We keep hearing the same thing from school labs and small QC labs: they handle solvents and smelly reagents every day, but nobody will pay to run a duct through the roof. I want a ductless fume hood for them, a clear bench-top enclosure that pulls air in past the user's arms, cleans it with carbon and returns it to the room. Plan on 2,000 a year, at a factory cost of no more than €900 each.

It has to stand on a 900 mm wide, 700 mm deep bench with the front closed, be no taller than 1.25 m, and weigh under 70 kg so two people can lift it. Air speed where the arms go in must be 0.4 to 0.6 m/s. Everyday glassware up to 280 mm tall should go in with one quick move of the front, and now and then a 550 mm tall set-up has to go in too. Nobody should need more than 40 N to move the front. Hoses and cords must get in from either side. The work surface gets wiped with ethanol and bleach and should hold a 2 litre spill. Give us 500 lux on it. Rooms run from 15 to 40 °C.

One person changes the filter without tools, so keep it under 15 kg. Some labs will add a backup filter later, on the same hood. They also want to check the cleaned air with an ordinary detector tube. If the airflow drops, people across the room must notice, and the hood should report over Ethernet. It runs all day on 230 V from a normal C14 lead, so hold it to 65 W.

---

## What the air asks for

Air speed and power belong together. A full-width slot 250 mm high between walls 764 mm apart is 0.19 m², and 0.5 m/s through it takes 344 m³/h. Two arm openings of 0.123 m² together need only 220 m³/h: 220 / 3600 / 0.123 = 0.50 m/s. Fan power rises with something between the square and the cube of flow, so the slot would turn a 48 W fan into one of about 120 to 180 W. Two openings it is.

The other load cases are:
- **Filter stack:** cassette 10 kg, fan box 7 kg and a backup cassette 10 kg, together 27 kg or 265 N.
- **Heat:** between the farthest knobs of a side panel, 927 mm apart, acrylic outgrows steel by 58e-6 × 927 × 20 = 1.1 mm from 20 to 40 °C. The 8 mm holes round M6 studs give 1 mm a side, so 2 mm over the pair.

## Where the filter goes and how the front opens

| Choice | Option | Outcome |
|---|---|---|
| Filter | Behind the chamber | Cassette and fan box are 269 mm thick together and leave 431 mm of a 700 mm bench. An upright bed also settles away from its top edge. |
| | **Flat on the roof** | Keeps 544 mm between back panel and sill. Weight seals the joints. |
| Front | Sliding sash | Clearing 550 mm ware lifts a 666 mm pane to 1.24 m, across the controls, and it needs counterweights. |
| | One hinged flap | Sweeps about 680 mm out for every flask. |
| | **Two hinged leaves** | The lower one folds up for everyday ware; both lift for tall ware. |
| Holding it open | Gas struts | More bought parts and brackets against a €900 cost. |
| | **Magnet and two posts** | Few parts, but the hand carries the sash in between, and dampers must be added to slow its fall. |
| Roof | Moulded | One more very large tool. |
| | **Bent steel** | No tool of its own, and it carries the stack. |

## A sash that shuts by its own weight

The front leans 12.5°, so both leaves fall shut against the sloping edges of the side panels. The lower leaf folds through 178° and comes to rest just past upright, with its steel pull on a ring magnet in a cap. That leaves about 325 mm clear over the sill.

For tall ware the user lifts both leaves and lays the lower one over two posts on the control unit. The outer horns of the arm openings hook behind the posts, and about 650 mm is clear.

The heaviest moment is with both leaves level. The panes give (2.55 kg × 174 mm + 1.30 kg × 488 mm) × 9.81 / 337 mm = 31 N at the upper leaf's bottom edge; the fittings bring it to 33 N. Folding the lower leaf alone takes 6.5 N.

## A column that seals itself

Air rises through the ceiling's slots, a felt prefilter, 60 mm of carbon and the fan's inlet bell, and leaves through the fan lid. Over the 0.26 m² bed it moves at 0.23 m/s, which gives 0.26 s in the carbon.

Cassette and fan box share one foot, 701 × 372 mm. Each foot holds a 6 mm foam gasket in a groove 4 mm deep, so it is squeezed by a third when the rim lands. That takes about 2.5 kPa × 0.0167 m² = 42 N; the fan box weighs about 69 N. No clamps are needed, so the stack is lifted apart, not unscrewed. The side covers come off with thumb screws, and the fan plug and sampling hose part by hand.

The stack stands on the ceiling pan, whose flanges are 75 mm deep. Half the load on the rear flange gives 132 × 764 / 8 = 12,600 N mm, or 9 MPa, and about twice that in the notched front flange; DX51D breaks above 270 MPa.

## Wet side, services and warning

A toughened glass worktop lies on pads in a loose HDPE tray, and both lift out. Slit rubber covers in the side panels pass hoses and cords. A hose leads from the fan box to a self-closing port in the fascia for the detector tube. A hot-wire sensor in the back panel watches the airflow, and a 786 mm light band is to pulse on a fault.

## Materials and processes at 2,000 a year

| Pieces | Material | Process | What it asks of the shape |
|---|---|---|---|
| Side panels, strip, leaves | Acrylic, 8 mm | Routing | Round inside corners, loose holes |
| Roof, ceiling, rails, control box, fan lid, ribs | Galvanised steel DX51D, 1.5 mm | Laser, brake, powder coat | One bend radius, corner reliefs |
| Back panel, column covers | Same, 1 mm | Same | Same |
| Cassette shell and lid, fan box | PP | Injection moulding | 1° draft, 3 mm walls |
| Fascia | ABS V0 | Injection moulding, drilling | Draft, rounded inside corners |
| Hinge leaves, knobs | PA6-GF30 | Injection moulding | Cored undersides |
| Port covers | TPE | Injection moulding | A bead soft enough to strip |
| Sill; light band | Aluminium 6063-T6; PC | Extrusion | Constant section |
| Tray | HDPE | Thermoforming | Sloping sides, large radii |
| Catch cap, posts | Aluminium 6061-T6 | Turning | Round forms |
| Pull | Steel S235 | Laser, drill, tap | Flat outline |
| Gaskets, felts, films, buffers | Foam, felt, PET, EPDM | Die cutting | Flat shapes |
| Control board | FR4 | Etching, placing, reflow | Supports near the sockets |

The cassette is also sold as a spare, which helps its two moulds pay. Fan, 24 V supply, LED tube, glass, key, C14 inlet, sensor and magnet are bought.

## Order of assembly

1. Press in the studs, weld ceiling and rails to the roof, coat it, and fit nuts and lamp.
2. Build the sash, cassette, fan module, control box and fascia as separate units.
3. Stand the sides and back round the sill and tray, and turn in the knobs.
4. Add the roof, then the sash.
5. Screw on the control box, bond the roof to earth, and close the unit with fascia and posts.
6. Stack prefilter, cassette and fan module, join plugs and hose, and add the covers.

## Check against the brief

One change named below is needed in any case and is not in the model yet: the sash dampers.

- **Bench and height:** met, 806 × 627 × 1,111 mm closed, and about 1,220 mm high with the backup filter.
- **Mass under 70 kg:** met, 59 kg.
- **0.4 to 0.6 m/s:** 0.50 m/s worked out, and 0.45 m/s on a loaded filter with the fan limit below; to be tested, since panel gaps take some of the air. With the lower leaf up it is missed: 220 / 3600 / (0.764 × 0.325) = 0.25 m/s. The buyer must say whether the limit holds then too; if so, the opening must shrink, as a larger fan would break the 65 W limit.
- **280 and 550 mm ware:** met, about 325 and 650 mm clear.
- **40 N on the front:** 33 N to lift and 6.5 N to fold are met. Leaving the catch is estimated at 20 N and is to be tested. Above roughly 30 N the folded sash would lift before the pull let go.
- **Hoses and cords from either side:** met, one port a side.
- **2 litre spill, ethanol and bleach:** met; glass and HDPE stand both, and the tray holds over 4 litres round the glass.
- **500 lux:** to be tested. The worktop needs 156 lm of the tube's 1,300.
- **15 to 40 °C:** met for growth at the panel fixings. The fascia grows by about 0.35 mm at each of its two M4 screws, which would bind in 4.5 mm holes with 0.25 mm of play a side. Their holes in the fascia are therefore 5 mm, for (5 − 4) / 2 = 0.5 mm a side, and that joint is to be tested.
- **Filter under 15 kg, no tools:** met, about 10 kg, of which 7.8 kg is carbon. Whether one person can lift it, and first the 7 kg fan box, off a roof 0.83 m above the bench must be tried.
- **Backup filter:** it seats on the fan lid; airflow with it fitted is to be tested. A loaded filter already takes the fan's full 48 W at 220 m³/h, so the added pressure must be worked out. A stronger fan would break the 65 W limit, so the backup may need coarser carbon.
- **C14 lead:** met, by the inlet in the control box's end.
- **Ethernet:** board and box are cut for an RJ45 socket; reporting is to be tested.
- **Detector tube:** the port is there; sampling through it is to be tested.
- **Cleaned air:** not shown. What the carbon holds back, and for how long, must be tested with the labs' solvents up to 40 °C.
- **Warning across the room:** to be tested.
- **65 W:** 63 W by calculation, too close to call met until measured. At a steady 220 m³/h the hood would draw 57 W with a clean filter and 71 W with a loaded one, 6 W too much. So the control is to let the flow fall to 200 m³/h as the filter loads, where the fan takes at most 48 × (200 / 220)² = 40 W and the hood 71 − 48 + 40 = 63 W. That leaves 0.45 m/s at the arms, to be tested with the panel gaps.
- **€900:** not costed; parts, moulds and dampers must be priced before release. Bent steel, flat panes and a sash without springs or counterweights serve it.

Safe closing is missed: the sash drops if it is let go between resting places, and can strike the user's hands. Before release, one-way dampers on both hinge lines must slow its fall; they add cost, and whether dampers for the 33 N × 337 mm = 11 N m on the top line fit round its pins is to be checked. Against them, pushing the sash shut must stay under 40 N, and leaving the catch under the 30 N that would lift the folded sash.

Two more points stay open. Lifted while folded, the sash lands on two bumpers at 97° and must not be forced further: 40 N at its edge, over what holds the sash up, puts 40 × 337 / 29.5 = 457 N on them, and the hinges must be checked for it. Solvents craze acrylic, so the panes get mild detergent only, but splashes will reach them; the buyer must name the solvents, and panes that craze need another material.

The trade-off I accept: the fascia is up to 5.4 mm thick round the light band and may show sink marks.

design.py (build123d, millimetres) builds the pieces and their assembly, and ends with product, the parts list, where each made piece names the folder of its shop programs. Its other words: bodies: what moves as one, the first standing still; joins: how the copies of a body hold; joints: a tree, each at 0 in the pose drawn; holds_by: the pair that keeps a setting, or hand, or load; loose: taken away before the rest moves; stops: copies that meet at the end of a range; springs: their two ends; order: each copy with the way it comes from, and how far; show: about six seconds of the product at work; carries: the load of its use; yearly: how many are made in a year; spec: the ratings, loads, sizes and flows of such a product; harnesses: wires and cables with their ends, holds and runs, cut to length. Part 1 of 3:

FILE: design.py
"""Ductless filtering fume hood, 0.8 m: a clear enclosure with a folding sash, under a carbon cassette, a fan and a control unit."""

from math import asin, atan2, cos, degrees, radians, sin, tan

from build123d import *


SIDES = (-1, 1)
LOW, HIGH = (Align.CENTER, Align.CENTER, Align.MIN), (Align.CENTER, Align.CENTER, Align.MAX)
FLIP = Rot(180, 0, 0)
STEEL, THIN = 1.5, 1  # sheet; the inside radius of a bend is one thickness
WALL, DRAFT, SHUT_OFF = 3, 1, 4  # mouldings; SHUT_OFF: the lean of a step in the parting
INSIDE_R = WALL / 2  # in the fascia's corners
M3_HOLE, M4_HOLE, M6_HOLE = 3.4, 4.5, 8  # M6 passes plastic panels, which grow with heat and are set on bent sheet
CLINCH = {4: (5.4, 7.9, 2), 6: (8.7, 11, 4)}  # self-clinching nuts: shank, body, height
GROMMET_HOLE, STUD_HOLE, WASHER_T, NUT_H = 12, 4, 0.9, 3.2

# Enclosure; y = 0 is the rear edge of the side panels
WIDTH, PANEL, LEAF = 780, 8, 8
INNER = WIDTH / 2 - PANEL
ROOF_Z = 833
CEILING_Z = ROOF_Z - STEEL
FRONT_Y, BACK_Y = -454, -30
BACK_H, BACK_FLANGE, BACK_RETURN = 795, 28, 14
KNOB_D, KNOB_H, STUD_SUNK = 25, 13, 6
KNOB_Z, FOOT_KNOB_Z = 776, 14
ROOF_KNOBS = [(-64, KNOB_Z), (-430, KNOB_Z)]
BACK_KNOBS = [(-19, z) for z in (FOOT_KNOB_Z, 340, 685)]
SILL_KNOB = (-591, FOOT_KNOB_Z)
STRIP_KNOBS = (-320, 0, 320)
PORT_AT, PORT_HOLE, PORT_D = (-120, 88), 74, 84
PROBE_X, PROBE_Z, PROBE_D, PROBE_L = -90, 616, 10, 24
SILL_FRONT, SILL_REAR, SILL_H, SILL_WALL, SILL_LEDGE, SILL_THREAD = -606, -574, 22, 2, 7, 15
TRAY_L, TRAY_W, TRAY_H = 758, 539, 22  # 6 and 5 of play in its bay; it grows 2.7 and 1.9 at 40 C
TRAY_RIM, TRAY_FRONT = (6, 36), (9, 22)  # where the slope begins and ends; the steep front leaves room for fingers
TRAY_PAD_D, TRAY_PAD_H, TRAY_PAD_SLOPE, TRAY_PAD_PITCH = 30, 5, 30, (300, 190)  # hold the glass clear of a spill
TRAY_Y = (BACK_Y + SILL_REAR) / 2
WORKTOP_L, WORKTOP_W, WORKTOP_T, WORKTOP_R = 680, 460, 6, 10

# Sash
LEAN, HINGE_Z, HINGE_X, AXIS_UP = 12.5, 692, 289, 9.5  # AXIS_UP: the pins over the leaves' faces
STRIP_H, UPPER_H, LOWER_H, FOLD_GAP = 105, 347, 335, 0.5
ARM_X, ARM_TOP, ARM_W, ARM_H, ARM_FLARE, ARM_R = 78, 45, 170, 300, 20, (45, 75)
HINGE_W, HINGE_L, HINGE_T, BARREL_D, TONGUE_W, PIN_D = 33, 40, 9, 11, 16, 4
HINGE_ROOT, HINGE_WALL, HINGE_NECK, HINGE_BOSS, KNUCKLE_GAP = BARREL_D / 2 + 0.5, 2.5, 4, 9.2, 0.25
HINGE_SCREWS, INSERT_D, INSERT_L = (12, 33), 5, 6  # screwed from inside
SASH_WASHER_D, SASH_WASHER_T = 12, 1  # 8 MPa on the acrylic at 0.6 N m
PIN_L, TONGUE_BORE = 32, 4.2  # the pin's knurled end bites in the fork
PULL_AT, PULL_L, PULL_W, PULL_H, PULL_BAR, PULL_PITCH = 301, 68, 10, 22, 6, 56
PULL_THREAD, PULL_PILOT = 10, 13  # M4 from inside
CATCH_D, CATCH_H, CATCH_R, CATCH_BORE, CATCH_SEAT = 22, 6, 0.8, 8, 2.5  # the ring on the upper leaf
MAGNET_D, MAGNET_BORE, MAGNET_T, MAGNET_PLAY = 20, 10, 5, 0.1  # 1 under the catch's face, it draws the pull's bar with 19 N
BUFFER_AT, BUFFER_R, BUFFER_PROUD = 277, 7, 0.5
BUMPER, BUMPER_UP = (27, 12, 3), 29.5  # on the top hinges: the feet of a sash that is lifted folded land here, at 97 degrees
HINGE_Y = FRONT_Y - LEAF - AXIS_UP
STRIP = Location((0, FRONT_Y, HINGE_Z), (90, 0, 0))  # these three lie on the panes' inner faces, level with a hinge line
UPPER = Location((0, HINGE_Y, HINGE_Z), (90 - LEAN, 0, 0)) * Pos(0, 0, -LEAF - AXIS_UP)
LOWER = UPPER * Pos(0, -UPPER_H)
KINK_Z = UPPER.position.Z + (FRONT_Y - UPPER.position.Y) / tan(radians(LEAN))
FOOT_Y = FRONT_Y - KINK_Z * tan(radians(LEAN))

# Roof
ROOF_W, ROOF_REAR, ROOF_FRONT, SKIRT, CHIN_DROP, CHIN_LIP = 800, 2, -478, 35, 30, 24
CEILING_DROP, LAMP_NOTCH = 75, 10
LAMP_Y, LAMP_Z, LAMP_L, LAMP_D, LAMP_END = -425, 770, 560, 26, 30
TUBE_L, LAMP_SOCKET, LAMP_EAR, LAMP_EAR_T = 589.8, 16, 27, 3  # T8, 2 ft; sprung contacts take up 2.2 of end play
LAMP_X = (LAMP_L + LAMP_END) / 2
LAMP_STUDS = [(s * (LAMP_X + LAMP_EAR), LAMP_Y) for s in SIDES]
GRID_SLOT, GRID_PITCH, GRID_COUNT = (92, 18), (101, 25), (6, 12)
CURB_H, CURB_PLAY, LEAD_IN = 12, 2, 30
PREFILTER, TAB_W, TAB_H, TAB_WINDOW = (654, 320), 20, 8, 26
RAIL_X, RAIL_Y, RAIL_L, RAIL_H, RAIL_FOOT = 394, -193, 382, 20, (24, 300)
LAMP_WAY, PROBE_WAY = (260, -426), (368, -24)  # where their wires pass the roof

# Filter column
COLUMN_Y = -221
CASSETTE_L, CASSETTE_W, CASSETTE_H = 749, 400, 105
FOOT_L, FOOT_W, FOOT_R, FOOT_RIM = 701, 372, 16, 4  # the same foot on cassette and fan box; their ends overhang it, as grips
CELL_PITCH, CELL_COUNT, GRID_H, LID_GRID_H, LID_LIP = (67, 68), (10, 5), 18, 10, 14
RIB_T, RIB_Z, RIB_PITCH = 2, 20, 94
FLEECE_T, PAD_T, PAD_SQUEEZE = 2, 10, 2
GASKET_W, GASKET_T = 8, 6  # soft foam, 2.5 kPa at a third; the fan box's weight gives 4 kPa, so it sinks until its rim lands
GASKET_PINCH = 0.5  # a side, in a groove under the foot
FOOT_BAND = WALL + GASKET_W - 2 * GASKET_PINCH + RIB_T
SHELL_H = CASSETTE_H - WALL
LEDGE_Z, PAD_Z = FOOT_RIM + GRID_H, SHELL_H - LID_GRID_H - PAD_T
BOX_H, BOX_RIM, HOPPER, HOPPER_R, HOPPER_LEAN, DECK_Z = 164, (738, 391), (660, 330), 55, 30, 80
BELL_D, BELL_R = 120, 20
GUARD_BAR, GUARD_H, GUARD_PITCH, GUARD_COUNT = 2.2, 8, 11, 10
LID_L, LID_SKIRT, LID_SLOT, LID_SCREWS = 712, 35, (8, 5), [(x, s * 191) for x in (-330, 0, 330) for s in SIDES]
LID_RIB_X, LID_RIB_L, LID_RIB_H = 40, 360, 14
VENT_X, VENT_SLOT, VENT_PITCH, VENT_COUNT = 225, (100, 6), (14, 110), (16, 3)
FAN_D, FAN_H, FAN_EYE, FAN_HUB, FAN_PCD = 190, 69, 132, 72, 58
BELL_TOP = BOX_H - FAN_H + 2
FAN_SCREWS = [Rot(0, 0, a) * Pos(FAN_PCD / 2, 0) for a in (45, 135, 225, 315)]
FAN_TIE_Y, FAN_WIRE_X, ELBOW_Y, OUTLET_Z = -110, 50, -140, 88
ELBOW_MOUTH = (-18, 0, 11)
COVER_W, COVER_H, COVER_FLANGE, COVER_ARCH = 414, 269, 76, (370, 17)
COVER_FOOT, COVER_HOLE, COVER_HOLES = (46, 13), 5, [(-53, s * (COVER_W / 2 + 6.5)) for s in SIDES]
COVER_PINS, COVER_NUTS = ([(s * (WIDTH / 2 + x), COLUMN_Y + y) for s in SIDES] for x, y in COVER_HOLES)
FILM_T, SIDE_FILM, SIDE_FILM_Z = 0.5, (398, 132), 194
SEAT = Pos(0, COLUMN_Y, CEILING_Z)
FAN_SEAT = SEAT * Pos(0, 0, CASSETTE_H)
FAN = FAN_SEAT * Pos(0, 0, BOX_H)

# Control unit; its origin is the foot of its back wall, and its outlines are (y, z)
UNIT_Y = -445
FACE_FOOT, FACE_H, FACE_LEAN = (-115, 1), 144, 17
BROW, TOP_SLOPE, STEP_AT, STEP_H = (-147, 203), 7, 78, 4
CHIN_Y, LIP, GROOVE_Y, GROOVE_Z, BAND_Y = -84, (-162, 153), -126, (156, 175), -138
SEAM = [(-35, -CHIN_DROP), (-73, -CHIN_DROP), (-104, 178), (-42, 188), (-42, 222)]
SIDE_SLOT, SIDE_SLOT_AT = (29, 11), (-68, 146)
UNIT_FOOT, UNIT_SCREWS = 29, [(x, -19) for x in (-360, 0, 360)]
*CHIN_SCREWS, ROOF_EARTH_AT = [(x, -491) for x in (-250, 250, 290)]
CHIN_HOLE = 5  # in the fascia, which grows 0.35 at each screw from 20 to 40 C
POST_X, POST_Y, POST_D, POST_H, POST_HEAD, POST_HEAD_H = 300, 18, 12, 47, 21, 2.5
POST_THREAD = 11
FACE_FILM, FACE_FILM_AT = (386, 131), (198, 70.5)
KEY_AT, KEY_HOLE, KEY_TRAVEL = (104, 60), 22.25, 3
BUTTON_D, BUTTON_BACK, BUTTON_FACE = 17, -0.3, 2.5
SPRING_WIRE, SPRING_D, SPRING_COILS, SPRING_FREE, SPRING_L, SPRING_RATE = 0.6, 7.6, 5, 13, 10, 0.66  # the key's return spring, its rate in N/mm
STEM_D, STEM_GUIDE, COLLAR_D, COLLAR_H, KEY_POCKET = 5.6, 3, 8, 1.5, 8.4  # inside the key
SPRING_SEAT = BUTTON_BACK - SPRING_L
COLLAR_Z = SPRING_SEAT - STEM_GUIDE
SAMPLE_AT, SAMPLE_HOLE, SAMPLE_L = (126, 86), 16.25, 24
BAND_L, BAND_WALL, BAND_WIRE_X = 786, 1.5, 250
BAND_FOOT = 4
UNIT = Pos(0, UNIT_Y, ROOF_Z)
FACE = Location((0, *FACE_FOOT), (90 + FACE_LEAN, 0, 0))
TOP = Location((0, *BROW), (TOP_SLOPE, 0, 0))
BAND = Location((0, GROOVE_Y, sum(GROOVE_Z) / 2), (90, 0, 0))
BACK_WALL = Location((0, -STEEL, 0), (90, 0, 0))

# Electrics, as (x, height) on the back wall
BOARD_L, BOARD_W, BOARD_T, BOARD_R, BOARD_AT, STANDOFF = 120, 76, 1.6, 2, (336, 160), 10
BOARD_HOLES = [(x, s * 33) for x in (-55, 0, 55) for s in SIDES]
JACK_WINDOW, JACK_PEGS = (16, 18), [(50.4, s * 5.7) for s in SIDES]  # RJ45
SUPPLY_AT, SUPPLY_HOLES = (200, 58), [(a * 52.5, b * 38.5) for a in SIDES for b in SIDES]
TERMINAL_AT, TERMINAL_PITCH, TERMINAL_H, LUG_T = (55, -12.25), 9.5, 17, 0.8
EARTH_AT, INLET_AT, INLET_CUT = (320, 25), (-40, 55), (27.5, 32)  # IEC 60320 C14, in the right end
INLET_PINS, KEY_TABS = {"L": (7, 3), "N": (-7, 3), "E": (0, 7)}, {"1": (5.5, 0), "2": (-5.5, 0), "+": (0, 5.5), "-": (0, -5.5)}
WALL_GROMMETS, WALL_TIES = [(180, 140), (180, 185), (SAMPLE_AT[0], 140)], [(225, 140), (225, 185)]
INLET = Location((ROOF_W / 2, *INLET_AT), (0, 90, 0)) * Rot(0, 0, 90)


def side_view(place):
    return place.position.Y, place.position.Z


def beside(points, t):
    """The polyline that runs t to the left of the given one."""
    points = [Vector(p) for p in points]
    normals = [(b - a).normalized().rotate(Axis.Z, 90) for a, b in zip(points, points[1:])]
    return [p + (a + b) * (t / (1 + a.dot(b))) for p, a, b in zip(points, normals[:1] + normals, normals + normals[-1:])]


def folded(points, t=STEEL):
    """The section of bent sheet that lies to the left of the points."""
    back = beside(points, t)
    with BuildSketch() as section:
        Polygon(*points, *back[::-1], align=None)
        for a, b, c, behind in zip(points, points[1:], points[2:], back[1:]):
            outer, inner = (b, behind) if (Vector(b) - a).cross(Vector(c) - b).Z > 0 else (behind, b)
            fillet(section.vertices().sort_by_distance(outer)[0], 2 * t)
            fillet(section.vertices().sort_by_distance(inner)[0], t)
    return section.sketch


def pan(length, width, end_depth, side_depth, t=STEEL):
    """A sheet under z = 0 with four flanges bent down, and relieved corners."""
    with BuildPart() as part:
        for plane, span, run, depth in ((Plane.XZ, length, width, end_depth), (Plane.YZ, width, length, side_depth)):
            with BuildSketch(plane):
                add(folded([(span / 2, -depth), (span / 2, 0), (-span / 2, 0), (-span / 2, -depth)], t))
            extrude(amount=run / 2 - 2 * t - 1, both=True)
    return part.part


def frustum(length, width, radius, z0, z1, flare=DRAFT, grow=0):
    """A rounded block that widens upward by flare degrees; length, width and radius hold at z = 0, grow is added all round."""
    wide_end = Plane.XY.offset(z0) if flare < 0 else -Plane.XY.offset(z1)
    out = grow + wide_end.origin.Z * tan(radians(flare))
    with BuildPart() as block:
        with BuildSketch(wide_end):
            RectangleRounded(length + 2 * out, width + 2 * out, radius + out) if radius else Rectangle(length + 2 * out, width + 2 * out)
        extrude(amount=z1 - z0, taper=abs(flare))
    return block.part


def plate(length, width, thickness, radius):
    with BuildPart() as part:
        with BuildSketch():
            RectangleRounded(length, width, radius)
        extrude(amount=thickness)
    return part.part


def tab(angle, height=TAB_H, width=TAB_W):
    """Bent up by angle out of a sheet under z = 0, from a window toward -x; the bend begins at x = 0."""
    corner = -2 * STEEL * tan(radians(angle / 2))
    with BuildPart() as part:
        with BuildSketch(Plane.XZ):
            add(folded([(corner + (height + STEEL) * tan(radians(angle - 90)), height), (corner, -STEEL), (1, -STEEL)]))
        extrude(amount=width / 2, both=True)
    return part.part


def round_about(length, width, on_ends=(0,), on_sides=(0,)):
    """Places along the ends and sides of a rectangle, with x pointing out of it."""
    return [Rot(0, 0, 90 * k) * Pos((length, width)[k % 2] / 2, along) for k in range(4) for along in (on_ends, on_sides)[k % 2]]


def tie_slots():
    """Two slots, and between them a bridge along x for a cable tie."""
    with BuildSketch() as slots:
        with GridLocations(0, 8, 1, 2):
            SlotOverall(8, 3)
    return slots.sketch


# Enclosure

def make_side_panel():
    with BuildPart() as panel:
        with BuildSketch() as outline:
            Polygon((0, 0), (0, CEILING_Z), (FRONT_Y, CEILING_Z), (FRONT_Y, KINK_Z), (FOOT_Y, 0), align=None)
            fillet(outline.vertices().filter_by(lambda v: v.Y != KINK_Z), 2)
            with Locations(*ROOF_KNOBS, *BACK_KNOBS, SILL_KNOB):
                Circle(M6_HOLE / 2, mode=Mode.SUBTRACT)
            with Locations(PORT_AT):
                Circle(PORT_HOLE / 2, mode=Mode.SUBTRACT)
            with Locations(side_view(UPPER * Pos(0, -BUFFER_AT))):
                Circle(BUFFER_R, mode=Mode.SUBTRACT)
        extrude(amount=PANEL, dir=(0, 0, 1))
    return panel.part


def make_buffer():
    with BuildPart() as buffer:
        with BuildSketch():
            Circle(BUFFER_R)
            split(bisect_by=Plane.YZ.offset(-BUFFER_PROUD))
        extrude(amount=PANEL)
    return buffer.part


def make_back_panel():
    with BuildPart() as panel:
        add(pan(2 * INNER, BACK_H, BACK_FLANGE, BACK_RETURN, THIN))
        with BuildSketch(Plane.YZ):
            with Locations([(z - BACK_H / 2, BACK_Y - y) for y, z in BACK_KNOBS]):
                Circle(CLINCH[6][0] / 2)
        extrude(amount=INNER, both=True, mode=Mode.SUBTRACT)
        with Locations((PROBE_X, PROBE_Z - BACK_H / 2)):
            Hole(PROBE_D / 2 + 0.1)
    return panel.part


def sill_section():
    y, z = SILL_KNOB
    ledge, nose = TRAY_H - WALL, SILL_FRONT + 2
    outer = [(SILL_REAR + SILL_LEDGE, 0), (SILL_REAR + SILL_LEDGE, ledge), (SILL_REAR, ledge), (SILL_REAR, SILL_H), (nose, SILL_H), (nose, z), (SILL_FRONT, z - 2), (SILL_FRONT, 0)]
    with BuildSketch() as section:
        Polygon(*outer, *beside(outer, SILL_WALL)[::-1], align=None)
        fillet(section.vertices().sort_by_distance((nose, SILL_H))[0], 6)
        fillet(section.vertices().sort_by_distance((nose + SILL_WALL, SILL_H - SILL_WALL))[0], 6 - SILL_WALL)
        with Locations((y, z)):  # screw port
            Circle(5)
            Rectangle(4, SILL_H - z, align=(Align.CENTER, Align.MIN))
        fillet([v for v in section.vertices() if v.Y in (0, ledge)], 0.5)
        with Locations((y, z)):
            Circle(2.5, mode=Mode.SUBTRACT)
    return section.sketch


def make_sill():
    with BuildPart() as sill:
        with BuildSketch(Plane.YZ):
            with Locations((-SILL_KNOB[0], 0)):
                add(sill_section())
        extrude(amount=INNER, both=True)
        with Locations([Location((s * INNER, 0, FOOT_KNOB_Z), (0, s * 90, 0)) for s in SIDES]):
            Cylinder(3, SILL_THREAD, align=HIGH, mode=Mode.SUBTRACT)
    return sill.part


def tray_solid(depth, margin=0):
    """All that lies under the tray's upper face, when that face is lowered by depth."""
    shift, front_shift = (depth * tan(atan2(TRAY_H - WALL, foot - lip) / 2) for lip, foot in (TRAY_RIM, TRAY_FRONT))
    pad_r = TRAY_PAD_D / 2 - depth * tan(radians(TRAY_PAD_SLOPE / 2))
    with BuildPart() as block:
        with Locations((0, 0, TRAY_H - depth)):
            Box(TRAY_L + margin, TRAY_W + margin, 2 * TRAY_H, align=HIGH)
        for inset, front, z in zip(TRAY_RIM, TRAY_FRONT, (TRAY_H, WALL)):
            inset, front = inset - shift, front - front_shift
            with BuildSketch(Plane.XY.offset(z - depth)), Locations((0, (front - inset) / 2)):
                RectangleRounded(TRAY_L - 2 * inset, TRAY_W - inset - front, 14 + shift)
        loft(ruled=True, mode=Mode.SUBTRACT)
        fillet(block.faces().filter_by(Plane.XY).sort_by(Axis.Z)[-1].inner_wires().edges(), 8 - depth)
        with Locations((0, 0, WALL - depth)), GridLocations(*TRAY_PAD_PITCH, 3, 3):
            Cone(pad_r + TRAY_PAD_H / tan(radians(TRAY_PAD_SLOPE)), pad_r, TRAY_PAD_H, align=LOW)
        fillet(block.faces().filter_by(Plane.XY).group_by(Axis.Z)[2].edges(), 20 - depth)
        fillet(block.faces().filter_by(Plane.XY).sort_by(Axis.Z)[1].edges(), 5 + depth)
    return block.part


def make_tray():
    with BuildPart() as tray:
        add(tray_solid(0))
        add(tray_solid(WALL, 10), mode=Mode.SUBTRACT)
        split(bisect_by=Plane.XY.offset(-1))
    return tray.part


def make_worktop():
    return plate(WORKTOP_L, WORKTOP_W, WORKTOP_T, WORKTOP_R)


def make_port_cover():
    """A slit membrane that lets hoses and cords through; its bead snaps behind the panel."""
    r, skin = PORT_HOLE / 2, 2
    with BuildPart() as cover:
        with BuildSketch(Plane.XZ) as section:
            Polygon((0, -PANEL - 2.5), (r - 0.5, -PANEL - 2.5), (r + 0.7, -PANEL - 0.8), (r + 0.7, -PANEL), (r, -PANEL), (r, 0), (PORT_D / 2, 0),
                    (PORT_D / 2 - 0.3, 2.5), (r - skin + 0.2, 2.5), (r - skin, -PANEL - 0.5), (0, -PANEL - 0.5), align=None)
            fillet(section.vertices().group_by(Axis.Y)[-1], 1.2)
        revolve(axis=Axis.Z)
        with BuildSketch():
            for angle in range(0, 180, 45):
                SlotOverall(PORT_HOLE - 14, 1.2, rotation=angle)
            Circle(3)
        extrude(amount=-2 * PANEL, mode=Mode.SUBTRACT)
    return cover.part


def make_knob():
    """Moulded over the head of a hexagon bolt."""
    with BuildPart() as knob:
        Cone(KNOB_D / 2, KNOB_D / 2 - 0.4, KNOB_H, align=LOW)
        fillet(knob.edges().sort_by(Axis.Z)[-1], 3)
        with PolarLocations(KNOB_D / 2 + 2.4, 12, 15):
            Cone(2.8, 3.2, KNOB_H, align=LOW, mode=Mode.SUBTRACT)
        with BuildSketch(Plane.XZ):  # cored from below
            Polygon((6.5, 0), (KNOB_D / 2 - 2.2, 0), (KNOB_D / 2 - 2.7, KNOB_H - WALL), (7.6, KNOB_H - WALL), align=None)
        revolve(axis=Axis.Z, mode=Mode.SUBTRACT)
        with Locations((0, 0, STUD_SUNK)):
            add(make_knob_stud(), mode=Mode.SUBTRACT)
    return knob.part


# Sash

def pane(y0, y1, hinge_rows, holes):
    """A sash pane between two heights, with its hinges' screw holes."""
    with BuildSketch() as outline:
        with Locations((0, (y0 + y1) / 2)):
            RectangleRounded(WIDTH, y1 - y0, 2)
        with Locations([(s * HINGE_X, y) for s in SIDES for y in hinge_rows]):
            Circle(M4_HOLE / 2, mode=Mode.SUBTRACT)
        for x, y, d in holes:
            with Locations((x, y)):
                Circle(d / 2, mode=Mode.SUBTRACT)
    return outline.sketch


def make_fixed_strip():
    with BuildPart() as strip:
        add(pane(FOLD_GAP, STRIP_H, HINGE_SCREWS, [(x, KNOB_Z - HINGE_Z, M6_HOLE) for x in STRIP_KNOBS]))
        extrude(amount=LEAF)
    return strip.part


def make_upper_leaf():
    with BuildPart() as leaf:
        add(pane(FOLD_GAP - UPPER_H, -FOLD_GAP, [y for s in HINGE_SCREWS for y in (-s, s - UPPER_H)], [(0, PULL_AT - UPPER_H, M4_HOLE)]))
        extrude(amount=LEAF)
    return leaf.part


def make_lower_leaf():
    """Two arm openings of 0.123 m2 together: 0.5 m/s at 220 m3/h. Their outer horns are the hooks by which the raised sash hangs on the posts."""
    with BuildSketch() as opening:
        Polygon((ARM_X, -ARM_TOP), (ARM_X, -ARM_TOP - ARM_H), (ARM_X + ARM_W + ARM_H * tan(radians(ARM_FLARE)), -ARM_TOP - ARM_H), (ARM_X + ARM_W, -ARM_TOP), align=None)
        fillet(opening.vertices().group_by(Axis.Y)[-1], ARM_R[0])
        fillet(opening.vertices().group_by(Axis.Y)[0], ARM_R[1])
        mirror(about=Plane.YZ)
    with BuildPart() as leaf:
        with BuildSketch() as outline:
            add(pane(-LOWER_H, -FOLD_GAP, [-s for s in HINGE_SCREWS], [(s * PULL_PITCH / 2, -PULL_AT, M4_HOLE) for s in SIDES]))
            add(opening.sketch, mode=Mode.SUBTRACT)
            fillet(outline.vertices().group_by(Axis.Y)[0].sort_by(Axis.X)[1:-1], 3)
        extrude(amount=LEAF)
    return leaf.part


def knuckle_room(x, width):
    """What lies between a knuckle's ends, which are drafted both ways from the pin."""
    half = frustum(width, HINGE_L, 0, 0, AXIS_UP, -DRAFT)
    return Pos(x, 0, AXIS_UP) * (half + FLIP * half)


def hinge_root(z):
    """The (y, z) of a hinge plate's face toward the pin, along which the mould's parting climbs."""
    return HINGE_ROOT + (HINGE_T - z) * tan(radians(SHUT_OFF)), z


def hinge_leaf(knuckles, bore):
    """A cored plate along +y, and its knuckles as (middle, width) on the pin."""
    neck = hinge_root(HINGE_T - HINGE_NECK)
    with BuildPart() as barrel:
        with BuildSketch(Plane.YZ) as section:
            Polygon((0, neck[1]), neck, hinge_root(0), (HINGE_ROOT + 1.5, 0), hinge_root(HINGE_T), (BARREL_D / 2, AXIS_UP), (0, AXIS_UP), align=None)
            fillet(section.vertices().sort_by_distance(neck)[0], HINGE_WALL / 2)
            with Locations((0, AXIS_UP)):
                Circle(BARREL_D / 2)
                Circle(bore / 2, mode=Mode.SUBTRACT)
        extrude(amount=HINGE_W, both=True)
    with BuildPart() as hollow:
        with BuildSketch() as mouth:
            with Locations((0, (HINGE_ROOT + HINGE_L - 0.5) / 2)):
                Rectangle(HINGE_W - 2 * HINGE_WALL - 2, HINGE_L - HINGE_ROOT - 2 * HINGE_WALL - 0.5)
            with Locations([(0, y) for y in HINGE_SCREWS]):
                Circle(HINGE_BOSS / 2, mode=Mode.SUBTRACT)
            fillet(mouth.vertices().filter_by(lambda v: round(v.Y) not in HINGE_SCREWS), 1.5)
        extrude(amount=HINGE_T - HINGE_WALL, taper=DRAFT)
        fillet(hollow.faces().sort_by(Axis.Z)[-1].edges(), HINGE_WALL / 2)
    with BuildPart() as leaf:
        with BuildSketch() as plan:
            with BuildLine():
                Polyline((-HINGE_W / 2 + 1, HINGE_L - 1.5), (-HINGE_W / 2, BARREL_D / 2), (HINGE_W / 2, BARREL_D / 2), (HINGE_W / 2 - 1, HINGE_L - 1.5))
                ThreePointArc((HINGE_W / 2 - 1, HINGE_L - 1.5), (0, HINGE_L), (-HINGE_W / 2 + 1, HINGE_L - 1.5))
            make_face()
            fillet(plan.vertices().group_by(Axis.Y)[-1], 3)
        extrude(amount=HINGE_T, taper=DRAFT)
        fillet(leaf.faces().sort_by(Axis.Z)[-1].edges().sort_by(Axis.Y)[1:], 2)
        split(bisect_by=Plane(Location((0, *hinge_root(0)), (SHUT_OFF - 90, 0, 0))))
        add(hollow.part, mode=Mode.SUBTRACT)
        with Locations([(0, y) for y in HINGE_SCREWS]):
            Cylinder(INSERT_D / 2, INSERT_L + 1, align=LOW, mode=Mode.SUBTRACT)
        for knuckle in knuckles:
            add(barrel.part & knuckle_room(*knuckle))
    return leaf.part


FORK_KNUCKLES = [(s * (HINGE_W + TONGUE_W) / 4, (HINGE_W - TONGUE_W) / 2 - 2 * KNUCKLE_GAP) for s in SIDES]
TONGUE_KNUCKLES = [(0, TONGUE_W)]


def make_hinge_fork():
    return hinge_leaf(FORK_KNUCKLES, PIN_D)


def make_hinge_tongue():
    return hinge_leaf(TONGUE_KNUCKLES, TONGUE_BORE)


def make_pull():
    """Steel, so that the magnet on the upper leaf holds the sash folded."""
    with BuildPart() as pull:
        with BuildSketch(Plane.XZ) as outline:
            Rectangle(PULL_L, PULL_H, align=(Align.CENTER, Align.MIN))
            Rectangle(2 * PULL_PITCH - PULL_L, PULL_H - PULL_BAR, align=(Align.CENTER, Align.MIN), mode=Mode.SUBTRACT)
            fillet(outline.vertices().filter_by(lambda v: v.Y > 0), 2)
        extrude(amount=PULL_W / 2, both=True)
        with GridLocations(PULL_PITCH, 0, 2, 1):
            Cylinder(2, PULL_THREAD, align=LOW, mode=Mode.SUBTRACT)
            Cylinder(3.3 / 2, PULL_PILOT, align=LOW, mode=Mode.SUBTRACT)
    return pull.part


def make_catch_cap():
    """Holds the ring magnet in a groove from behind, and keeps the pull and the vapours off it."""
    with BuildPart() as cap:
        Cylinder(CATCH_D / 2, CATCH_H, align=LOW)
        fillet(cap.edges().sort_by(Axis.Z)[-1], CATCH_R)
        with Locations((0, 0, CATCH_H)):
            CounterBoreHole(M4_HOLE / 2, CATCH_BORE / 2, CATCH_H - CATCH_SEAT)
        with BuildSketch():
            Circle(MAGNET_D / 2 + MAGNET_PLAY)
            Circle(MAGNET_BORE / 2 - MAGNET_PLAY, mode=Mode.SUBTRACT)
        extrude(amount=MAGNET_T + MAGNET_PLAY, mode=Mode.SUBTRACT)
    return cap.part


# Roof

def make_roof():
    """Its skirts hang outside the panels; a flared curb round its window leads the cassette in."""
    bend, lip_z = 2 * STEEL, STEEL - CHIN_DROP
    depth, middle = ROOF_REAR - ROOF_FRONT, (ROOF_REAR + ROOF_FRONT) / 2
    window = [size + 2 * (CURB_PLAY + bend) for size in (FOOT_L, FOOT_W)]
    with BuildPart() as roof:
        with BuildSketch(Plane.YZ):
            add(folded([(ROOF_REAR, -SKIRT), (ROOF_REAR, 0), (ROOF_FRONT, 0), (ROOF_FRONT, lip_z), (ROOF_FRONT - CHIN_LIP, lip_z)]))
        extrude(amount=ROOF_W / 2 - bend - 1, both=True)
        with BuildSketch(Plane.XZ.offset(-middle)):
            add(folded([(ROOF_W / 2, -SKIRT), (ROOF_W / 2, 0), (-ROOF_W / 2, 0), (-ROOF_W / 2, -SKIRT)]))
        extrude(amount=depth / 2 - bend - 1, both=True)
        with Locations([(s * (ROOF_W - STEEL) / 2, middle, -SKIRT) for s in SIDES]):  # the side skirts close the corners
            Box(STEEL, depth, SKIRT - bend - 1.5, align=LOW)
        with Locations((0, COLUMN_Y)):
            Box(*window, bend, mode=Mode.SUBTRACT)
            for place, run in zip(round_about(*window), 2 * window[::-1]):
                add(place * tab(90 + LEAD_IN, CURB_H, run - 3 * FOOT_R))
        with Locations([(x, UNIT_Y + y) for x, y in UNIT_SCREWS] + CHIN_SCREWS + COVER_NUTS):
            Hole(CLINCH[4][0] / 2)
        with Locations(*COVER_PINS, ROOF_EARTH_AT):
            Hole(STUD_HOLE / 2)
        with Locations(LAMP_WAY, PROBE_WAY):
            Hole(GROMMET_HOLE / 2)
    return roof.part


def make_ceiling():
    """A pan inside the panels: the knobs screw into its flanges, and its grid carries the prefilter, between tabs that reach into the cassette's cells."""
    with BuildPart() as ceiling:
        with Locations((0, (FRONT_Y + BACK_Y) / 2)):
            add(pan(2 * INNER, BACK_Y - FRONT_Y, CEILING_DROP, CEILING_DROP))
        with BuildSketch(Plane.YZ):
            with Locations([(y, z - CEILING_Z) for y, z in ROOF_KNOBS]):
                Circle(CLINCH[6][0] / 2)
        extrude(amount=INNER, both=True, mode=Mode.SUBTRACT)
        with BuildSketch(Plane.XZ.offset(-FRONT_Y)):
            with Locations([(x, KNOB_Z - CEILING_Z) for x in STRIP_KNOBS]):
                Circle(CLINCH[6][0] / 2)
            with Locations((0, -CEILING_DROP)):
                RectangleRounded(LAMP_L, 2 * LAMP_NOTCH, 5)
        extrude(amount=-STEEL, mode=Mode.SUBTRACT)
        with BuildSketch():
            with Locations((0, COLUMN_Y)), GridLocations(*GRID_PITCH, *GRID_COUNT):
                SlotOverall(*GRID_SLOT)
            with Locations(LAMP_STUDS):
                Circle(STUD_HOLE / 2)
            with Locations(LAMP_WAY):
                Circle(GROMMET_HOLE / 2)
        extrude(amount=-STEEL, mode=Mode.SUBTRACT)
        with Locations((0, COLUMN_Y)), Locations(round_about(*(size + 4 * STEEL for size in PREFILTER), on_sides=[s * 2.5 * CELL_PITCH[0] for s in SIDES])):
            add(Pos(1 - TAB_WINDOW / 2, 0, -STEEL) * plate(TAB_WINDOW, TAB_WINDOW, STEEL, 0.5), mode=Mode.SUBTRACT)
            add(tab(90))
    return ceiling.part


def make_cover_rail():
    with BuildPart() as rail:
        with BuildSketch(Plane.XZ):
            add(folded([(-RAIL_FOOT[0], 0), (0, 0), (0, RAIL_H)]))
        extrude(amount=RAIL_FOOT[1] / 2, both=True)
        with BuildSketch(Plane.YZ) as upright:
            with Locations((0, 2 * STEEL + 1)):
                Rectangle(RAIL_L, RAIL_H - 2 * STEEL - 1, align=(Align.CENTER, Align.MIN))
            fillet(upright.vertices(), 2)
            with Locations((0, RAIL_H - 8)), GridLocations(RAIL_L - 16, 6, 2, 2):
                Circle(1.5, mode=Mode.SUBTRACT)
        extrude(amount=-STEEL)
    return rail.part


def make_column_cover():
    """Stands between the rail and the column, and comes off by hand: its front foot drops over a stud, and a thumb screw holds the rear one."""
    with BuildPart() as cover:
        with BuildSketch():
            add(folded([(-COVER_FLANGE, -COVER_W / 2), (0, -COVER_W / 2), (0, COVER_W / 2), (-COVER_FLANGE, COVER_W / 2)], THIN))
        extrude(amount=COVER_H)
        with BuildSketch(Plane.YZ):
            RectangleRounded(COVER_ARCH[0], 2 * COVER_ARCH[1], 2)
        extrude(amount=-THIN, mode=Mode.SUBTRACT)
        with Locations((-COVER_FLANGE, 0)):  # reliefs beside the feet
            Box(COVER_FOOT[0] + 2, COVER_W, 3 * THIN, align=(Align.MIN, Align.CENTER, Align.MIN), mode=Mode.SUBTRACT)
        with BuildSketch(Plane.YZ.offset(-COVER_FLANGE)):
            add(folded([(COVER_W / 2 - THIN, 4 * THIN), (COVER_W / 2 - THIN, 0), (COVER_W / 2 + COVER_FOOT[1], 0)], THIN))
            mirror(about=Plane.YZ)
        extrude(amount=COVER_FOOT[0])
        with Locations(COVER_HOLES):
            Hole(COVER_HOLE / 2, 2 * THIN)
    return cover.part


def make_side_film():
    return plate(*SIDE_FILM, FILM_T, 5)


# Filter column

def tub(height, rim):
    """The walls, floor, foot and top flange that cassette and fan box share."""
    with BuildPart() as part:
        add(frustum(FOOT_L, FOOT_W, FOOT_R, 0, height))
        with Locations((0, 0, height)):
            add(frustum(*rim, 8, -WALL, 0))
        add(frustum(FOOT_L, FOOT_W, FOOT_R, FOOT_RIM + WALL, height, grow=-WALL), mode=Mode.SUBTRACT)
        add(frustum(FOOT_L, FOOT_W, FOOT_R, 0, FOOT_RIM, -DRAFT, -WALL), mode=Mode.SUBTRACT)
        add(frustum(FOOT_L, FOOT_W, FOOT_R, 0, FOOT_RIM, DRAFT, RIB_T - FOOT_BAND))
        add(frustum(FOOT_L, FOOT_W, FOOT_R, 0, FOOT_RIM, -DRAFT, -FOOT_BAND), mode=Mode.SUBTRACT)
    return part.part


def grid_frame(height, grow=0):
    return frustum(*(n * pitch + WALL for n, pitch in zip(CELL_COUNT, CELL_PITCH)), 0, 0, height, -DRAFT, grow)


def grid(height):
    """An egg-crate of webs that carries the fleece."""
    with BuildPart() as webs:
        add(grid_frame(height))
        with GridLocations(*CELL_PITCH, *CELL_COUNT):
            add(frustum(*(pitch - WALL for pitch in CELL_PITCH), 0.8, 0, height), mode=Mode.SUBTRACT)
    return webs.part


def rib_places(out):
    """Four places on each end of the foot and eight on each side, so far outside it."""
    return round_about(FOOT_L + 2 * out, FOOT_W + 2 * out, *([(k - (count - 1) / 2) * RIB_PITCH for k in range(count)] for count in (4, 8)))


def rib(*sections):
    """A tapered rib through its sections (z, thickness, from x, to x)."""
    with BuildPart() as part:
        for z, thick, x0, x1 in sections:
            with BuildSketch(Plane.XY.offset(z)), Locations((x0, 0)):
                Rectangle(x1 - x0, thick, align=(Align.MIN, Align.CENTER))
        loft()
    return part.part


def make_cassette_shell():
    """Its wall steps out level with the grid, to a ledge on which the fleece is welded all round. The end flanges are grips, 19 deep."""
    with BuildPart() as shell:
        add(frustum(FOOT_L, FOOT_W, FOOT_R, LEDGE_Z - WALL, SHELL_H, grow=WALL))
        add(frustum(FOOT_L, FOOT_W, FOOT_R, 0, SHELL_H, grow=-WALL / 2), mode=Mode.SUBTRACT)
        add(tub(SHELL_H, (CASSETTE_L, CASSETTE_W)))
        add(frustum(FOOT_L, FOOT_W, FOOT_R, LEDGE_Z, SHELL_H), mode=Mode.SUBTRACT)
        with Locations(rib_places(WALL)):
            add(rib((RIB_Z, RIB_T - 0.7, 0, 3), (SHELL_H - WALL, RIB_T + 0.9, 0, 10)))
        with Locations((0, 0, FOOT_RIM)):
            add(grid_frame(GRID_H, -1), mode=Mode.SUBTRACT)
            add(grid(GRID_H))
    return shell.part


def make_cassette_lid():
    """Its grid, and a skirt along the shell's wall, press the pad onto the bed; sloping ribs inside its lip lead the next tier in."""
    flare = LID_LIP * tan(radians(LEAD_IN))
    with BuildPart() as lid:
        add(frustum(CASSETTE_L, CASSETTE_W, 8, 0, WALL, -DRAFT))
        add(frustum(FOOT_L, FOOT_W, FOOT_R, -LID_GRID_H, 0, DRAFT, RIB_T / 2))
        add(frustum(FOOT_L, FOOT_W, FOOT_R, -LID_GRID_H, 0, -DRAFT, -RIB_T / 2), mode=Mode.SUBTRACT)
        with Locations((0, 0, WALL)):
            add(frustum(FOOT_L, FOOT_W, FOOT_R, 0, LID_LIP, -DRAFT, CURB_PLAY + flare + 2.5))
            add(frustum(FOOT_L, FOOT_W, FOOT_R, 0, LID_LIP, DRAFT, CURB_PLAY + flare), mode=Mode.SUBTRACT)
            with Locations(rib_places(CURB_PLAY)):
                add(rib((0, RIB_T + 0.3, 0, flare + 1), (LID_LIP, RIB_T - 0.2, flare, flare + 1)))
        with Locations(Pos(0, 0, WALL) * FLIP):
            add(grid_frame(WALL, -1), mode=Mode.SUBTRACT)
            add(grid(LID_GRID_H + WALL))
    return lid.part


def make_fleece():
    return plate(FOOT_L, FOOT_W, FLEECE_T, FOOT_R)


def make_bed_pad():
    """Springy filter wadding, 1 a side wider than the shell: it closes the bed's top and follows it as it settles."""
    return plate(FOOT_L + 5, FOOT_W + 5, PAD_T, FOOT_R + 2.5)


def make_carbon_bed():
    # Granules, vibrated tight, as one block
    return frustum(FOOT_L, FOOT_W, FOOT_R, LEDGE_Z + FLEECE_T, PAD_Z + PAD_SQUEEZE, grow=-0.1)


def make_prefilter():
    return plate(*PREFILTER, FOOT_RIM, 5)


def make_gasket():
    with BuildPart() as gasket:
        with BuildSketch():
            RectangleRounded(FOOT_L - 2 * WALL, FOOT_W - 2 * WALL, FOOT_R - WALL)
            offset(amount=GASKET_PINCH)
            offset(amount=-GASKET_W, mode=Mode.SUBTRACT)
        extrude(amount=-GASKET_T)
    return gasket.part


def hopper(grow):
    """The room over the cassette that gathers the air, with grow added to its walls and deck."""
    return frustum(*HOPPER, HOPPER_R, FOOT_RIM, DECK_Z + grow, -HOPPER_LEAN, grow / cos(radians(HOPPER_LEAN)))


def bell(grow):
    """The room in the fan's inlet bell, which reaches 2 into the wheel."""
    with BuildPart() as room:
        with BuildSketch(Plane.XZ):
            with Locations((0, DECK_Z)):
                Rectangle(BELL_D / 2 + BELL_R, BELL_TOP - DECK_Z, align=Align.MIN)
            with Locations((BELL_D / 2 + BELL_R, DECK_Z + BELL_R)):
                Circle(BELL_R - grow, mode=Mode.SUBTRACT)
        revolve(axis=Axis.Z)
    return room.part


def inlet_guard():
    """Bars across the bell's throat keep fingers from the wheel when the fan box is lifted off."""
    with BuildPart() as bars:
        with Locations((0, 0, BELL_TOP - GUARD_H)):
            add(frustum(2 * BELL_D, GUARD_BAR, 0, 0, GUARD_H))
            with GridLocations(GUARD_PITCH, 0, GUARD_COUNT, 1):
                add(frustum(GUARD_BAR, 2 * BELL_D, 0, 0, GUARD_H))
        add(bell(WALL / 2), mode=Mode.INTERSECT)
    return bars.part


def fan_box_moulding():
    with BuildPart() as box:
        add(tub(BOX_H, BOX_RIM))
        for room in (hopper, bell):
            add(room(WALL))
        for room in (hopper, bell):
            add(room(0), mode=Mode.SUBTRACT)
        add(inlet_guard())
        with Locations([(x, y, BOX_H) for x, y in LID_SCREWS]):
            Cone(3.9, 4.2, 17, align=HIGH)
            Cone(1.3, 1.45, 14, align=HIGH, mode=Mode.SUBTRACT)
    return box.part


def on_box_wall(turn, along, span):
    """A place on the fan box's front wall, or on the wall that lies turn degrees further round."""
    return Rot(0, 0, turn) * Pos(along, -span / 2) * Rot(90 + DRAFT, 0, 0) * Pos(0, OUTLET_Z)


FAN_OUTLET, SAMPLE_OUTLET = on_box_wall(0, FAN_WIRE_X, FOOT_W), on_box_wall(90, ELBOW_Y, FOOT_L)
BOX_HOLES = [(FAN_OUTLET, GROMMET_HOLE), (SAMPLE_OUTLET, 12.2)]


def make_fan_box():
    with BuildPart() as box:
        add(fan_box_moulding())
        for place, d in BOX_HOLES:
            with Locations(place):
                Cylinder(d / 2, 3 * WALL, mode=Mode.SUBTRACT)
    return box.part


def make_fan_lid():
    """Carries the fan, and is the outlet grille and finger guard. Slots let the plastic box grow; a backup cassette sits between the flared ends and the screws' heads."""
    with BuildPart() as lid:
        with BuildSketch(Plane.YZ):
            add(folded([(CASSETTE_W / 2, -LID_SKIRT), (CASSETTE_W / 2, 0), (-CASSETTE_W / 2, 0), (-CASSETTE_W / 2, -LID_SKIRT)]))
        extrude(amount=LID_L / 2 - 1, both=True)
        with PolarLocations(-LID_L / 2, 2):
            add(tab(90 - LEAD_IN, width=FOOT_W))
        with BuildSketch():
            with GridLocations(2 * VENT_X, 0, 2, 1), GridLocations(*VENT_PITCH, *VENT_COUNT):
                SlotOverall(*VENT_SLOT, rotation=90)
            with Locations(FAN_SCREWS):
                Circle(M4_HOLE / 2)
            for x, y in LID_SCREWS:
                with Locations((x, y)):
                    SlotOverall(*LID_SLOT) if x else Circle(LID_SLOT[1] / 2)
            with Locations((0, FAN_TIE_Y)):
                add(tie_slots(), rotation=90)
        extrude(amount=-STEEL, mode=Mode.SUBTRACT)
    return lid.part


def make_lid_rib():
    """One on each side of the motor keeps the lid's natural frequencies above the fan's top speed."""
    with BuildPart() as angle:
        with BuildSketch(Plane.XZ):
            add(folded([(LID_RIB_H + 2, 0), (0, 0), (0, -LID_RIB_H)]))
        extrude(amount=LID_RIB_L / 2, both=True)
    return angle.part


# Control unit

def make_control_box():
    bend = 2 * STEEL
    nose = side_view(TOP * Pos(0, POST_Y - 11, -WALL))
    height = nose[1] - nose[0] * tan(radians(TOP_SLOPE))
    with BuildSketch() as end:
        Polygon((-bend, 1), (-bend, SEAM[-1][1]), (SEAM[-1][0] + 8, SEAM[-1][1]), (SEAM[-1][0] + 8, SEAM[-1][1] - 12), (SEAM[-1][0] + 0.5, SEAM[-1][1] - 12),
                *beside(SEAM, -0.5)[-2::-1], (SEAM[0][0], 1), align=None)
        with Locations(SIDE_SLOT_AT):
            RectangleRounded(*SIDE_SLOT, 1, mode=Mode.SUBTRACT)
    with BuildPart() as box:
        with BuildSketch(Plane.YZ):
            add(folded([(-UNIT_FOOT, 0), (0, 0), (0, height), nose]))
        extrude(amount=ROOF_W / 2 - 2 * bend - INSIDE_R, both=True)
        with Locations(TOP * Pos(0, 125, -WALL)):  # behind the fascia the top reaches the ends
            Box(ROOF_W - 2 * STEEL - 1, 36, STEEL, align=HIGH)
        with BuildSketch(Plane.XY.offset(bend + 2)):
            add(folded([(ROOF_W / 2, -10), (ROOF_W / 2, 0), (-ROOF_W / 2, 0), (-ROOF_W / 2, -10)]))
        extrude(amount=height - 2 * (bend + 2))
        with BuildSketch(Plane.YZ.offset(-ROOF_W / 2), Plane.YZ.offset(ROOF_W / 2 - STEEL)):
            add(end.sketch)
        extrude(amount=STEEL, dir=(1, 0, 0))
        with BuildSketch(Plane.YZ.offset(ROOF_W / 2)):
            with Locations(INLET_AT):
                RectangleRounded(*INLET_CUT, 1.5)
            with Locations((-STANDOFF - BOARD_T - 7, BOARD_AT[1])):
                RectangleRounded(*JACK_WINDOW, 1)
        extrude(amount=-STEEL, mode=Mode.SUBTRACT)
        with BuildSketch(Plane(BACK_WALL)):
            for at, holes, d in ((BOARD_AT, BOARD_HOLES, 4.2), (SUPPLY_AT, SUPPLY_HOLES, M3_HOLE), (EARTH_AT, [(0, 0)], 4), ((0, 0), WALL_GROMMETS, GROMMET_HOLE)):
                with Locations(at), Locations(holes):
                    Circle(d / 2)
            with Locations(WALL_TIES):
                add(tie_slots())
            with Locations((0, SUPPLY_AT[1])), GridLocations(12, 0, 12, 1):  # vents
                SlotOverall(60, 4, rotation=90)
        extrude(amount=-STEEL, mode=Mode.SUBTRACT)
        with Locations(UNIT_SCREWS):
            Cylinder(M4_HOLE / 2, bend, mode=Mode.SUBTRACT)
        with Locations([TOP * Pos(s * POST_X, POST_Y) for s in SIDES]):
            Hole(CLINCH[6][0] / 2, 10)
    return box.part


def fascia_outline(notch_y):
    """From the rear of the underside, up the face and over the top; the light band's groove reaches back to notch_y."""
    groove_foot = LIP[1] + (GROOVE_Z[0] - LIP[1]) * (notch_y - LIP[0]) / (GROOVE_Y - LIP[0])
    top = [side_view(TOP * Pos(0, y, z)) for y, z in ((0, 0), (STEP_AT, 0), (STEP_AT + 2, STEP_H), (STEP_AT + 50, STEP_H))]
    return [(-20, -CHIN_DROP - WALL), (CHIN_Y, -CHIN_DROP - WALL), FACE_FOOT, side_view(FACE * Pos(0, FACE_H)), side_view(FACE * Pos(0, FACE_H + 0.5, 1)), LIP,
            (notch_y, groove_foot), (notch_y, GROOVE_Z[1]), (BROW[0], GROOVE_Z[1]), *top]


def fascia_body(outline, half):
    """The outline drawn out along x, between two ends that lean in toward the front."""
    with BuildPart() as body:
        with BuildSketch(Plane.YZ):
            add(outline)
        extrude(amount=ROOF_W, both=True)
        with BuildSketch(Plane.XY.offset(-50)):
            with Locations((0, SEAM[-1][0])):
                Polygon(*[(s * (half + y * tan(radians(DRAFT))), y) for s, y in ((1, -150), (1, 50), (-1, 50), (-1, -150))], align=None)
        extrude(amount=300, mode=Mode.INTERSECT)
    return body.part


def fascia_room(wall):
    deep = fascia_outline(GROOVE_Y)
    with BuildSketch() as section:
        Polygon(*beside(deep[:3] + [side_view(FACE * Pos(0, FACE_H + 15))] + deep[6:], -wall)[::-1], align=None)
    with BuildPart() as room:
        add(fascia_body(section.sketch, ROOF_W / 2 - wall))
        fillet(room.edges(), INSIDE_R)
    return room.part


def behind_seam():
    with BuildPart() as part:
        with BuildSketch(Plane.YZ):
            Polygon((60, -90), (60, 280), (SEAM[-1][0], 280), *SEAM[-2::-1], (SEAM[0][0], -90), align=None)
        extrude(amount=ROOF_W, both=True)
    return part.part


def fascia_moulding():
    shallow, deep = fascia_outline(BAND_Y), fascia_outline(GROOVE_Y)
    with BuildSketch() as outline:
        Polygon(*shallow[::-1], align=None)
        for k, radius in ((1, 4), (2, 4), (5, 1.5), (8, 1.5), (9, 2), (10, INSIDE_R), (11, 1.5)):
            fillet(outline.vertices().sort_by_distance(shallow[k])[0], radius)
    with BuildPart() as groove:
        for (y, foot), half in ((deep[6], BAND_L / 2 + 0.5), (shallow[6], BAND_L / 2 + 0.8)):
            with BuildSketch(Plane.XZ.offset(-y)):
                with Locations((0, foot)):
                    Rectangle(2 * half, GROOVE_Z[1] - foot, align=(Align.CENTER, Align.MIN))
        loft()
        fillet(groove.faces().sort_by(Axis.Y)[-1].edges().sort_by(SortBy.LENGTH)[-2:], INSIDE_R)
    with BuildPart() as fascia:
        add(fascia_body(outline.sketch, ROOF_W / 2))
        for cut in (fascia_room(WALL), groove.part, behind_seam()):
            add(cut, mode=Mode.SUBTRACT)
    return fascia.part


FASCIA_HOLES = [(FACE * Pos(KEY_AT), KEY_HOLE), (FACE * Pos(SAMPLE_AT), SAMPLE_HOLE), (BAND * Pos(BAND_WIRE_X, 0), 6),
                *[(TOP * Pos(s * POST_X, POST_Y), M6_HOLE) for s in SIDES], *[(Pos(x, y - UNIT_Y, -CHIN_DROP - WALL) * FLIP, CHIN_HOLE) for x, y in CHIN_SCREWS]]


def make_fascia():
    with BuildPart() as fascia:
        add(fascia_moulding())
        for place, d in FASCIA_HOLES:
            with Locations(place):
                Cylinder(d / 2, 3 * WALL, mode=Mode.SUBTRACT)
    return fascia.part


def make_face_film():
    return plate(*FACE_FILM, FILM_T, 5)


def make_key_film():
    with BuildPart() as film:
        add(make_face_film())
        for at, d in ((KEY_AT, 29), (SAMPLE_AT, 21)):
            with Locations(Vector(at) - FACE_FILM_AT):
                Hole(d / 2)
    return film.part

def band_section():
    """Its feet turn in, clear of the groove's round corners, and are glued to the floor beside the LED strip."""
    half, depth = (GROOVE_Z[1] - GROOVE_Z[0]) / 2 - 0.1, GROOVE_Y - BAND_Y
    return folded([(half - BAND_FOOT, 0), (half, 0), (half, depth), (-half, depth), (-half, 0), (BAND_FOOT - half, 0)], BAND_WALL)


def make_light_band():
    with BuildPart() as band:
        with BuildSketch(Plane.YZ):
            add(band_section())
        extrude(amount=BAND_L / 2, both=True)
    return band.part


def make_post():
    """The raised sash hooks behind the two posts, under their heads; they also clamp the fascia. M6, with a relief under the shoulder."""
    with BuildPart() as post:
        with BuildSketch(Plane.XZ):
            Polygon((0, -POST_THREAD), (2.3, -POST_THREAD), (3, 0.7 - POST_THREAD), (3, -2), (2.3, -2), (2.3, 0), (POST_D / 2, 0), (POST_D / 2, POST_H),
                    (POST_HEAD / 2, POST_H), (POST_HEAD / 2, POST_H + POST_HEAD_H), (0, POST_H + POST_HEAD_H), align=None)
        revolve(axis=Axis.Z)
    return post.part


def make_board():
    with BuildPart() as board:
        add(plate(BOARD_L, BOARD_W, BOARD_T, BOARD_R))
        with Locations(BOARD_HOLES + JACK_PEGS):
            Hole(1.6)
    return board.part


# Bought parts

def make_screw(d, length, head, height):
    with BuildPart() as screw:
        Cylinder(head / 2, height, align=LOW)
        fillet(screw.edges().sort_by(Axis.Z)[-1], 0.7 * height)
        with BuildSketch(Plane.XY.offset(height)):
            RegularPolygon(0.36 * d, 6)
        extrude(amount=-0.6 * height, mode=Mode.SUBTRACT)
        Cylinder(d / 2, length, align=HIGH)
    return screw.part


def make_nut(d, flats, height):
    with BuildPart() as nut:
        with BuildSketch():
            RegularPolygon(flats / 2, 6, major_radius=False)
            if d:
                Circle(d / 2, mode=Mode.SUBTRACT)
        extrude(amount=height)
    return nut.part


def stepped(bore, *steps):
    """A round part from its steps (diameter, from z, to z)."""
    with BuildPart() as part:
        for d, z0, z1 in steps:
            with Locations((0, 0, z0)):
                Cylinder(d / 2, z1 - z0, align=LOW)
        if bore:
            Hole(bore / 2)
    return part.part


def make_knob_stud():
    with BuildPart() as bolt:
        add(make_nut(0, 10, 4))
        Cylinder(3, 25, align=HIGH)
    return bolt.part


def make_clinch_nut(d):
    shank, body, height = CLINCH[d]
    return stepped(d, (shank, -0.9, 0), (body, 0, height))


def make_hinge_pin():
    with BuildPart() as pin:
        Cylinder(PIN_D / 2, PIN_L, align=HIGH)
        chamfer(pin.edges().filter_by(GeomType.CIRCLE), 0.4)
    return pin.part


def make_bumper():
    with BuildPart() as bumper:
        add(plate(*BUMPER, 2))
        fillet(bumper.edges().group_by(Axis.Z)[-1], 0.5)
    return bumper.part


def make_grommet(panel):
    """Pushed in from one side, until its tapered lip snaps out behind the panel."""
    r = GROMMET_HOLE / 2
    with BuildPart() as grommet:
        with BuildSketch(Plane.XZ) as section:
            Polygon((4, 2), (4, -panel - 2.5), (r - 0.8, -panel - 2.5), (r + 0.7, -panel - 0.4), (r + 0.7, -panel), (r, -panel), (r, 0), (r + 2, 0), (r + 2, 2), align=None)
            fillet(section.vertices().group_by(Axis.Y)[-1], 0.8)
        revolve(axis=Axis.Z)
    return grommet.part


def make_catch_magnet():
    with BuildPart() as magnet:
        Cylinder(MAGNET_D / 2, MAGNET_T, align=LOW)
        Hole(MAGNET_BORE / 2)
        fillet(magnet.edges().filter_by(GeomType.CIRCLE), 0.3)
    return magnet.part


def make_lamp_end():
    # Without the tube's pins; the sprung contact is a plain boss
    height = CEILING_Z - STEEL - LAMP_Z
    with BuildPart() as end:
        Cylinder(LAMP_D / 2 + 3, LAMP_END, rotation=(0, 90, 0))
        Box(LAMP_END, 14, height, align=LOW)
        with Locations((-LAMP_END / 2, 0)):
            Cylinder(LAMP_D / 2, 2 * LAMP_SOCKET, rotation=(0, 90, 0), mode=Mode.SUBTRACT)
        with Locations(Location((TUBE_L / 2 - LAMP_X, 0, 0), (0, 90, 0))):
            Cylinder(9, 3, align=LOW)
        with BuildSketch(Plane.XY.offset(height)):
            SlotCenterPoint((LAMP_EAR / 2, 0), (LAMP_EAR, 0), 14)
            with Locations((LAMP_EAR, 0)):
                Circle(M4_HOLE / 2, mode=Mode.SUBTRACT)
        extrude(amount=-LAMP_EAR_T)
    return end.part


def make_fan_motor():
    with BuildPart() as motor:
        add(stepped(0, (FAN_HUB, -14, 0), (12, -40, -14)))
        with Locations(FAN_SCREWS):
            Hole(2, 8)
    return motor.part
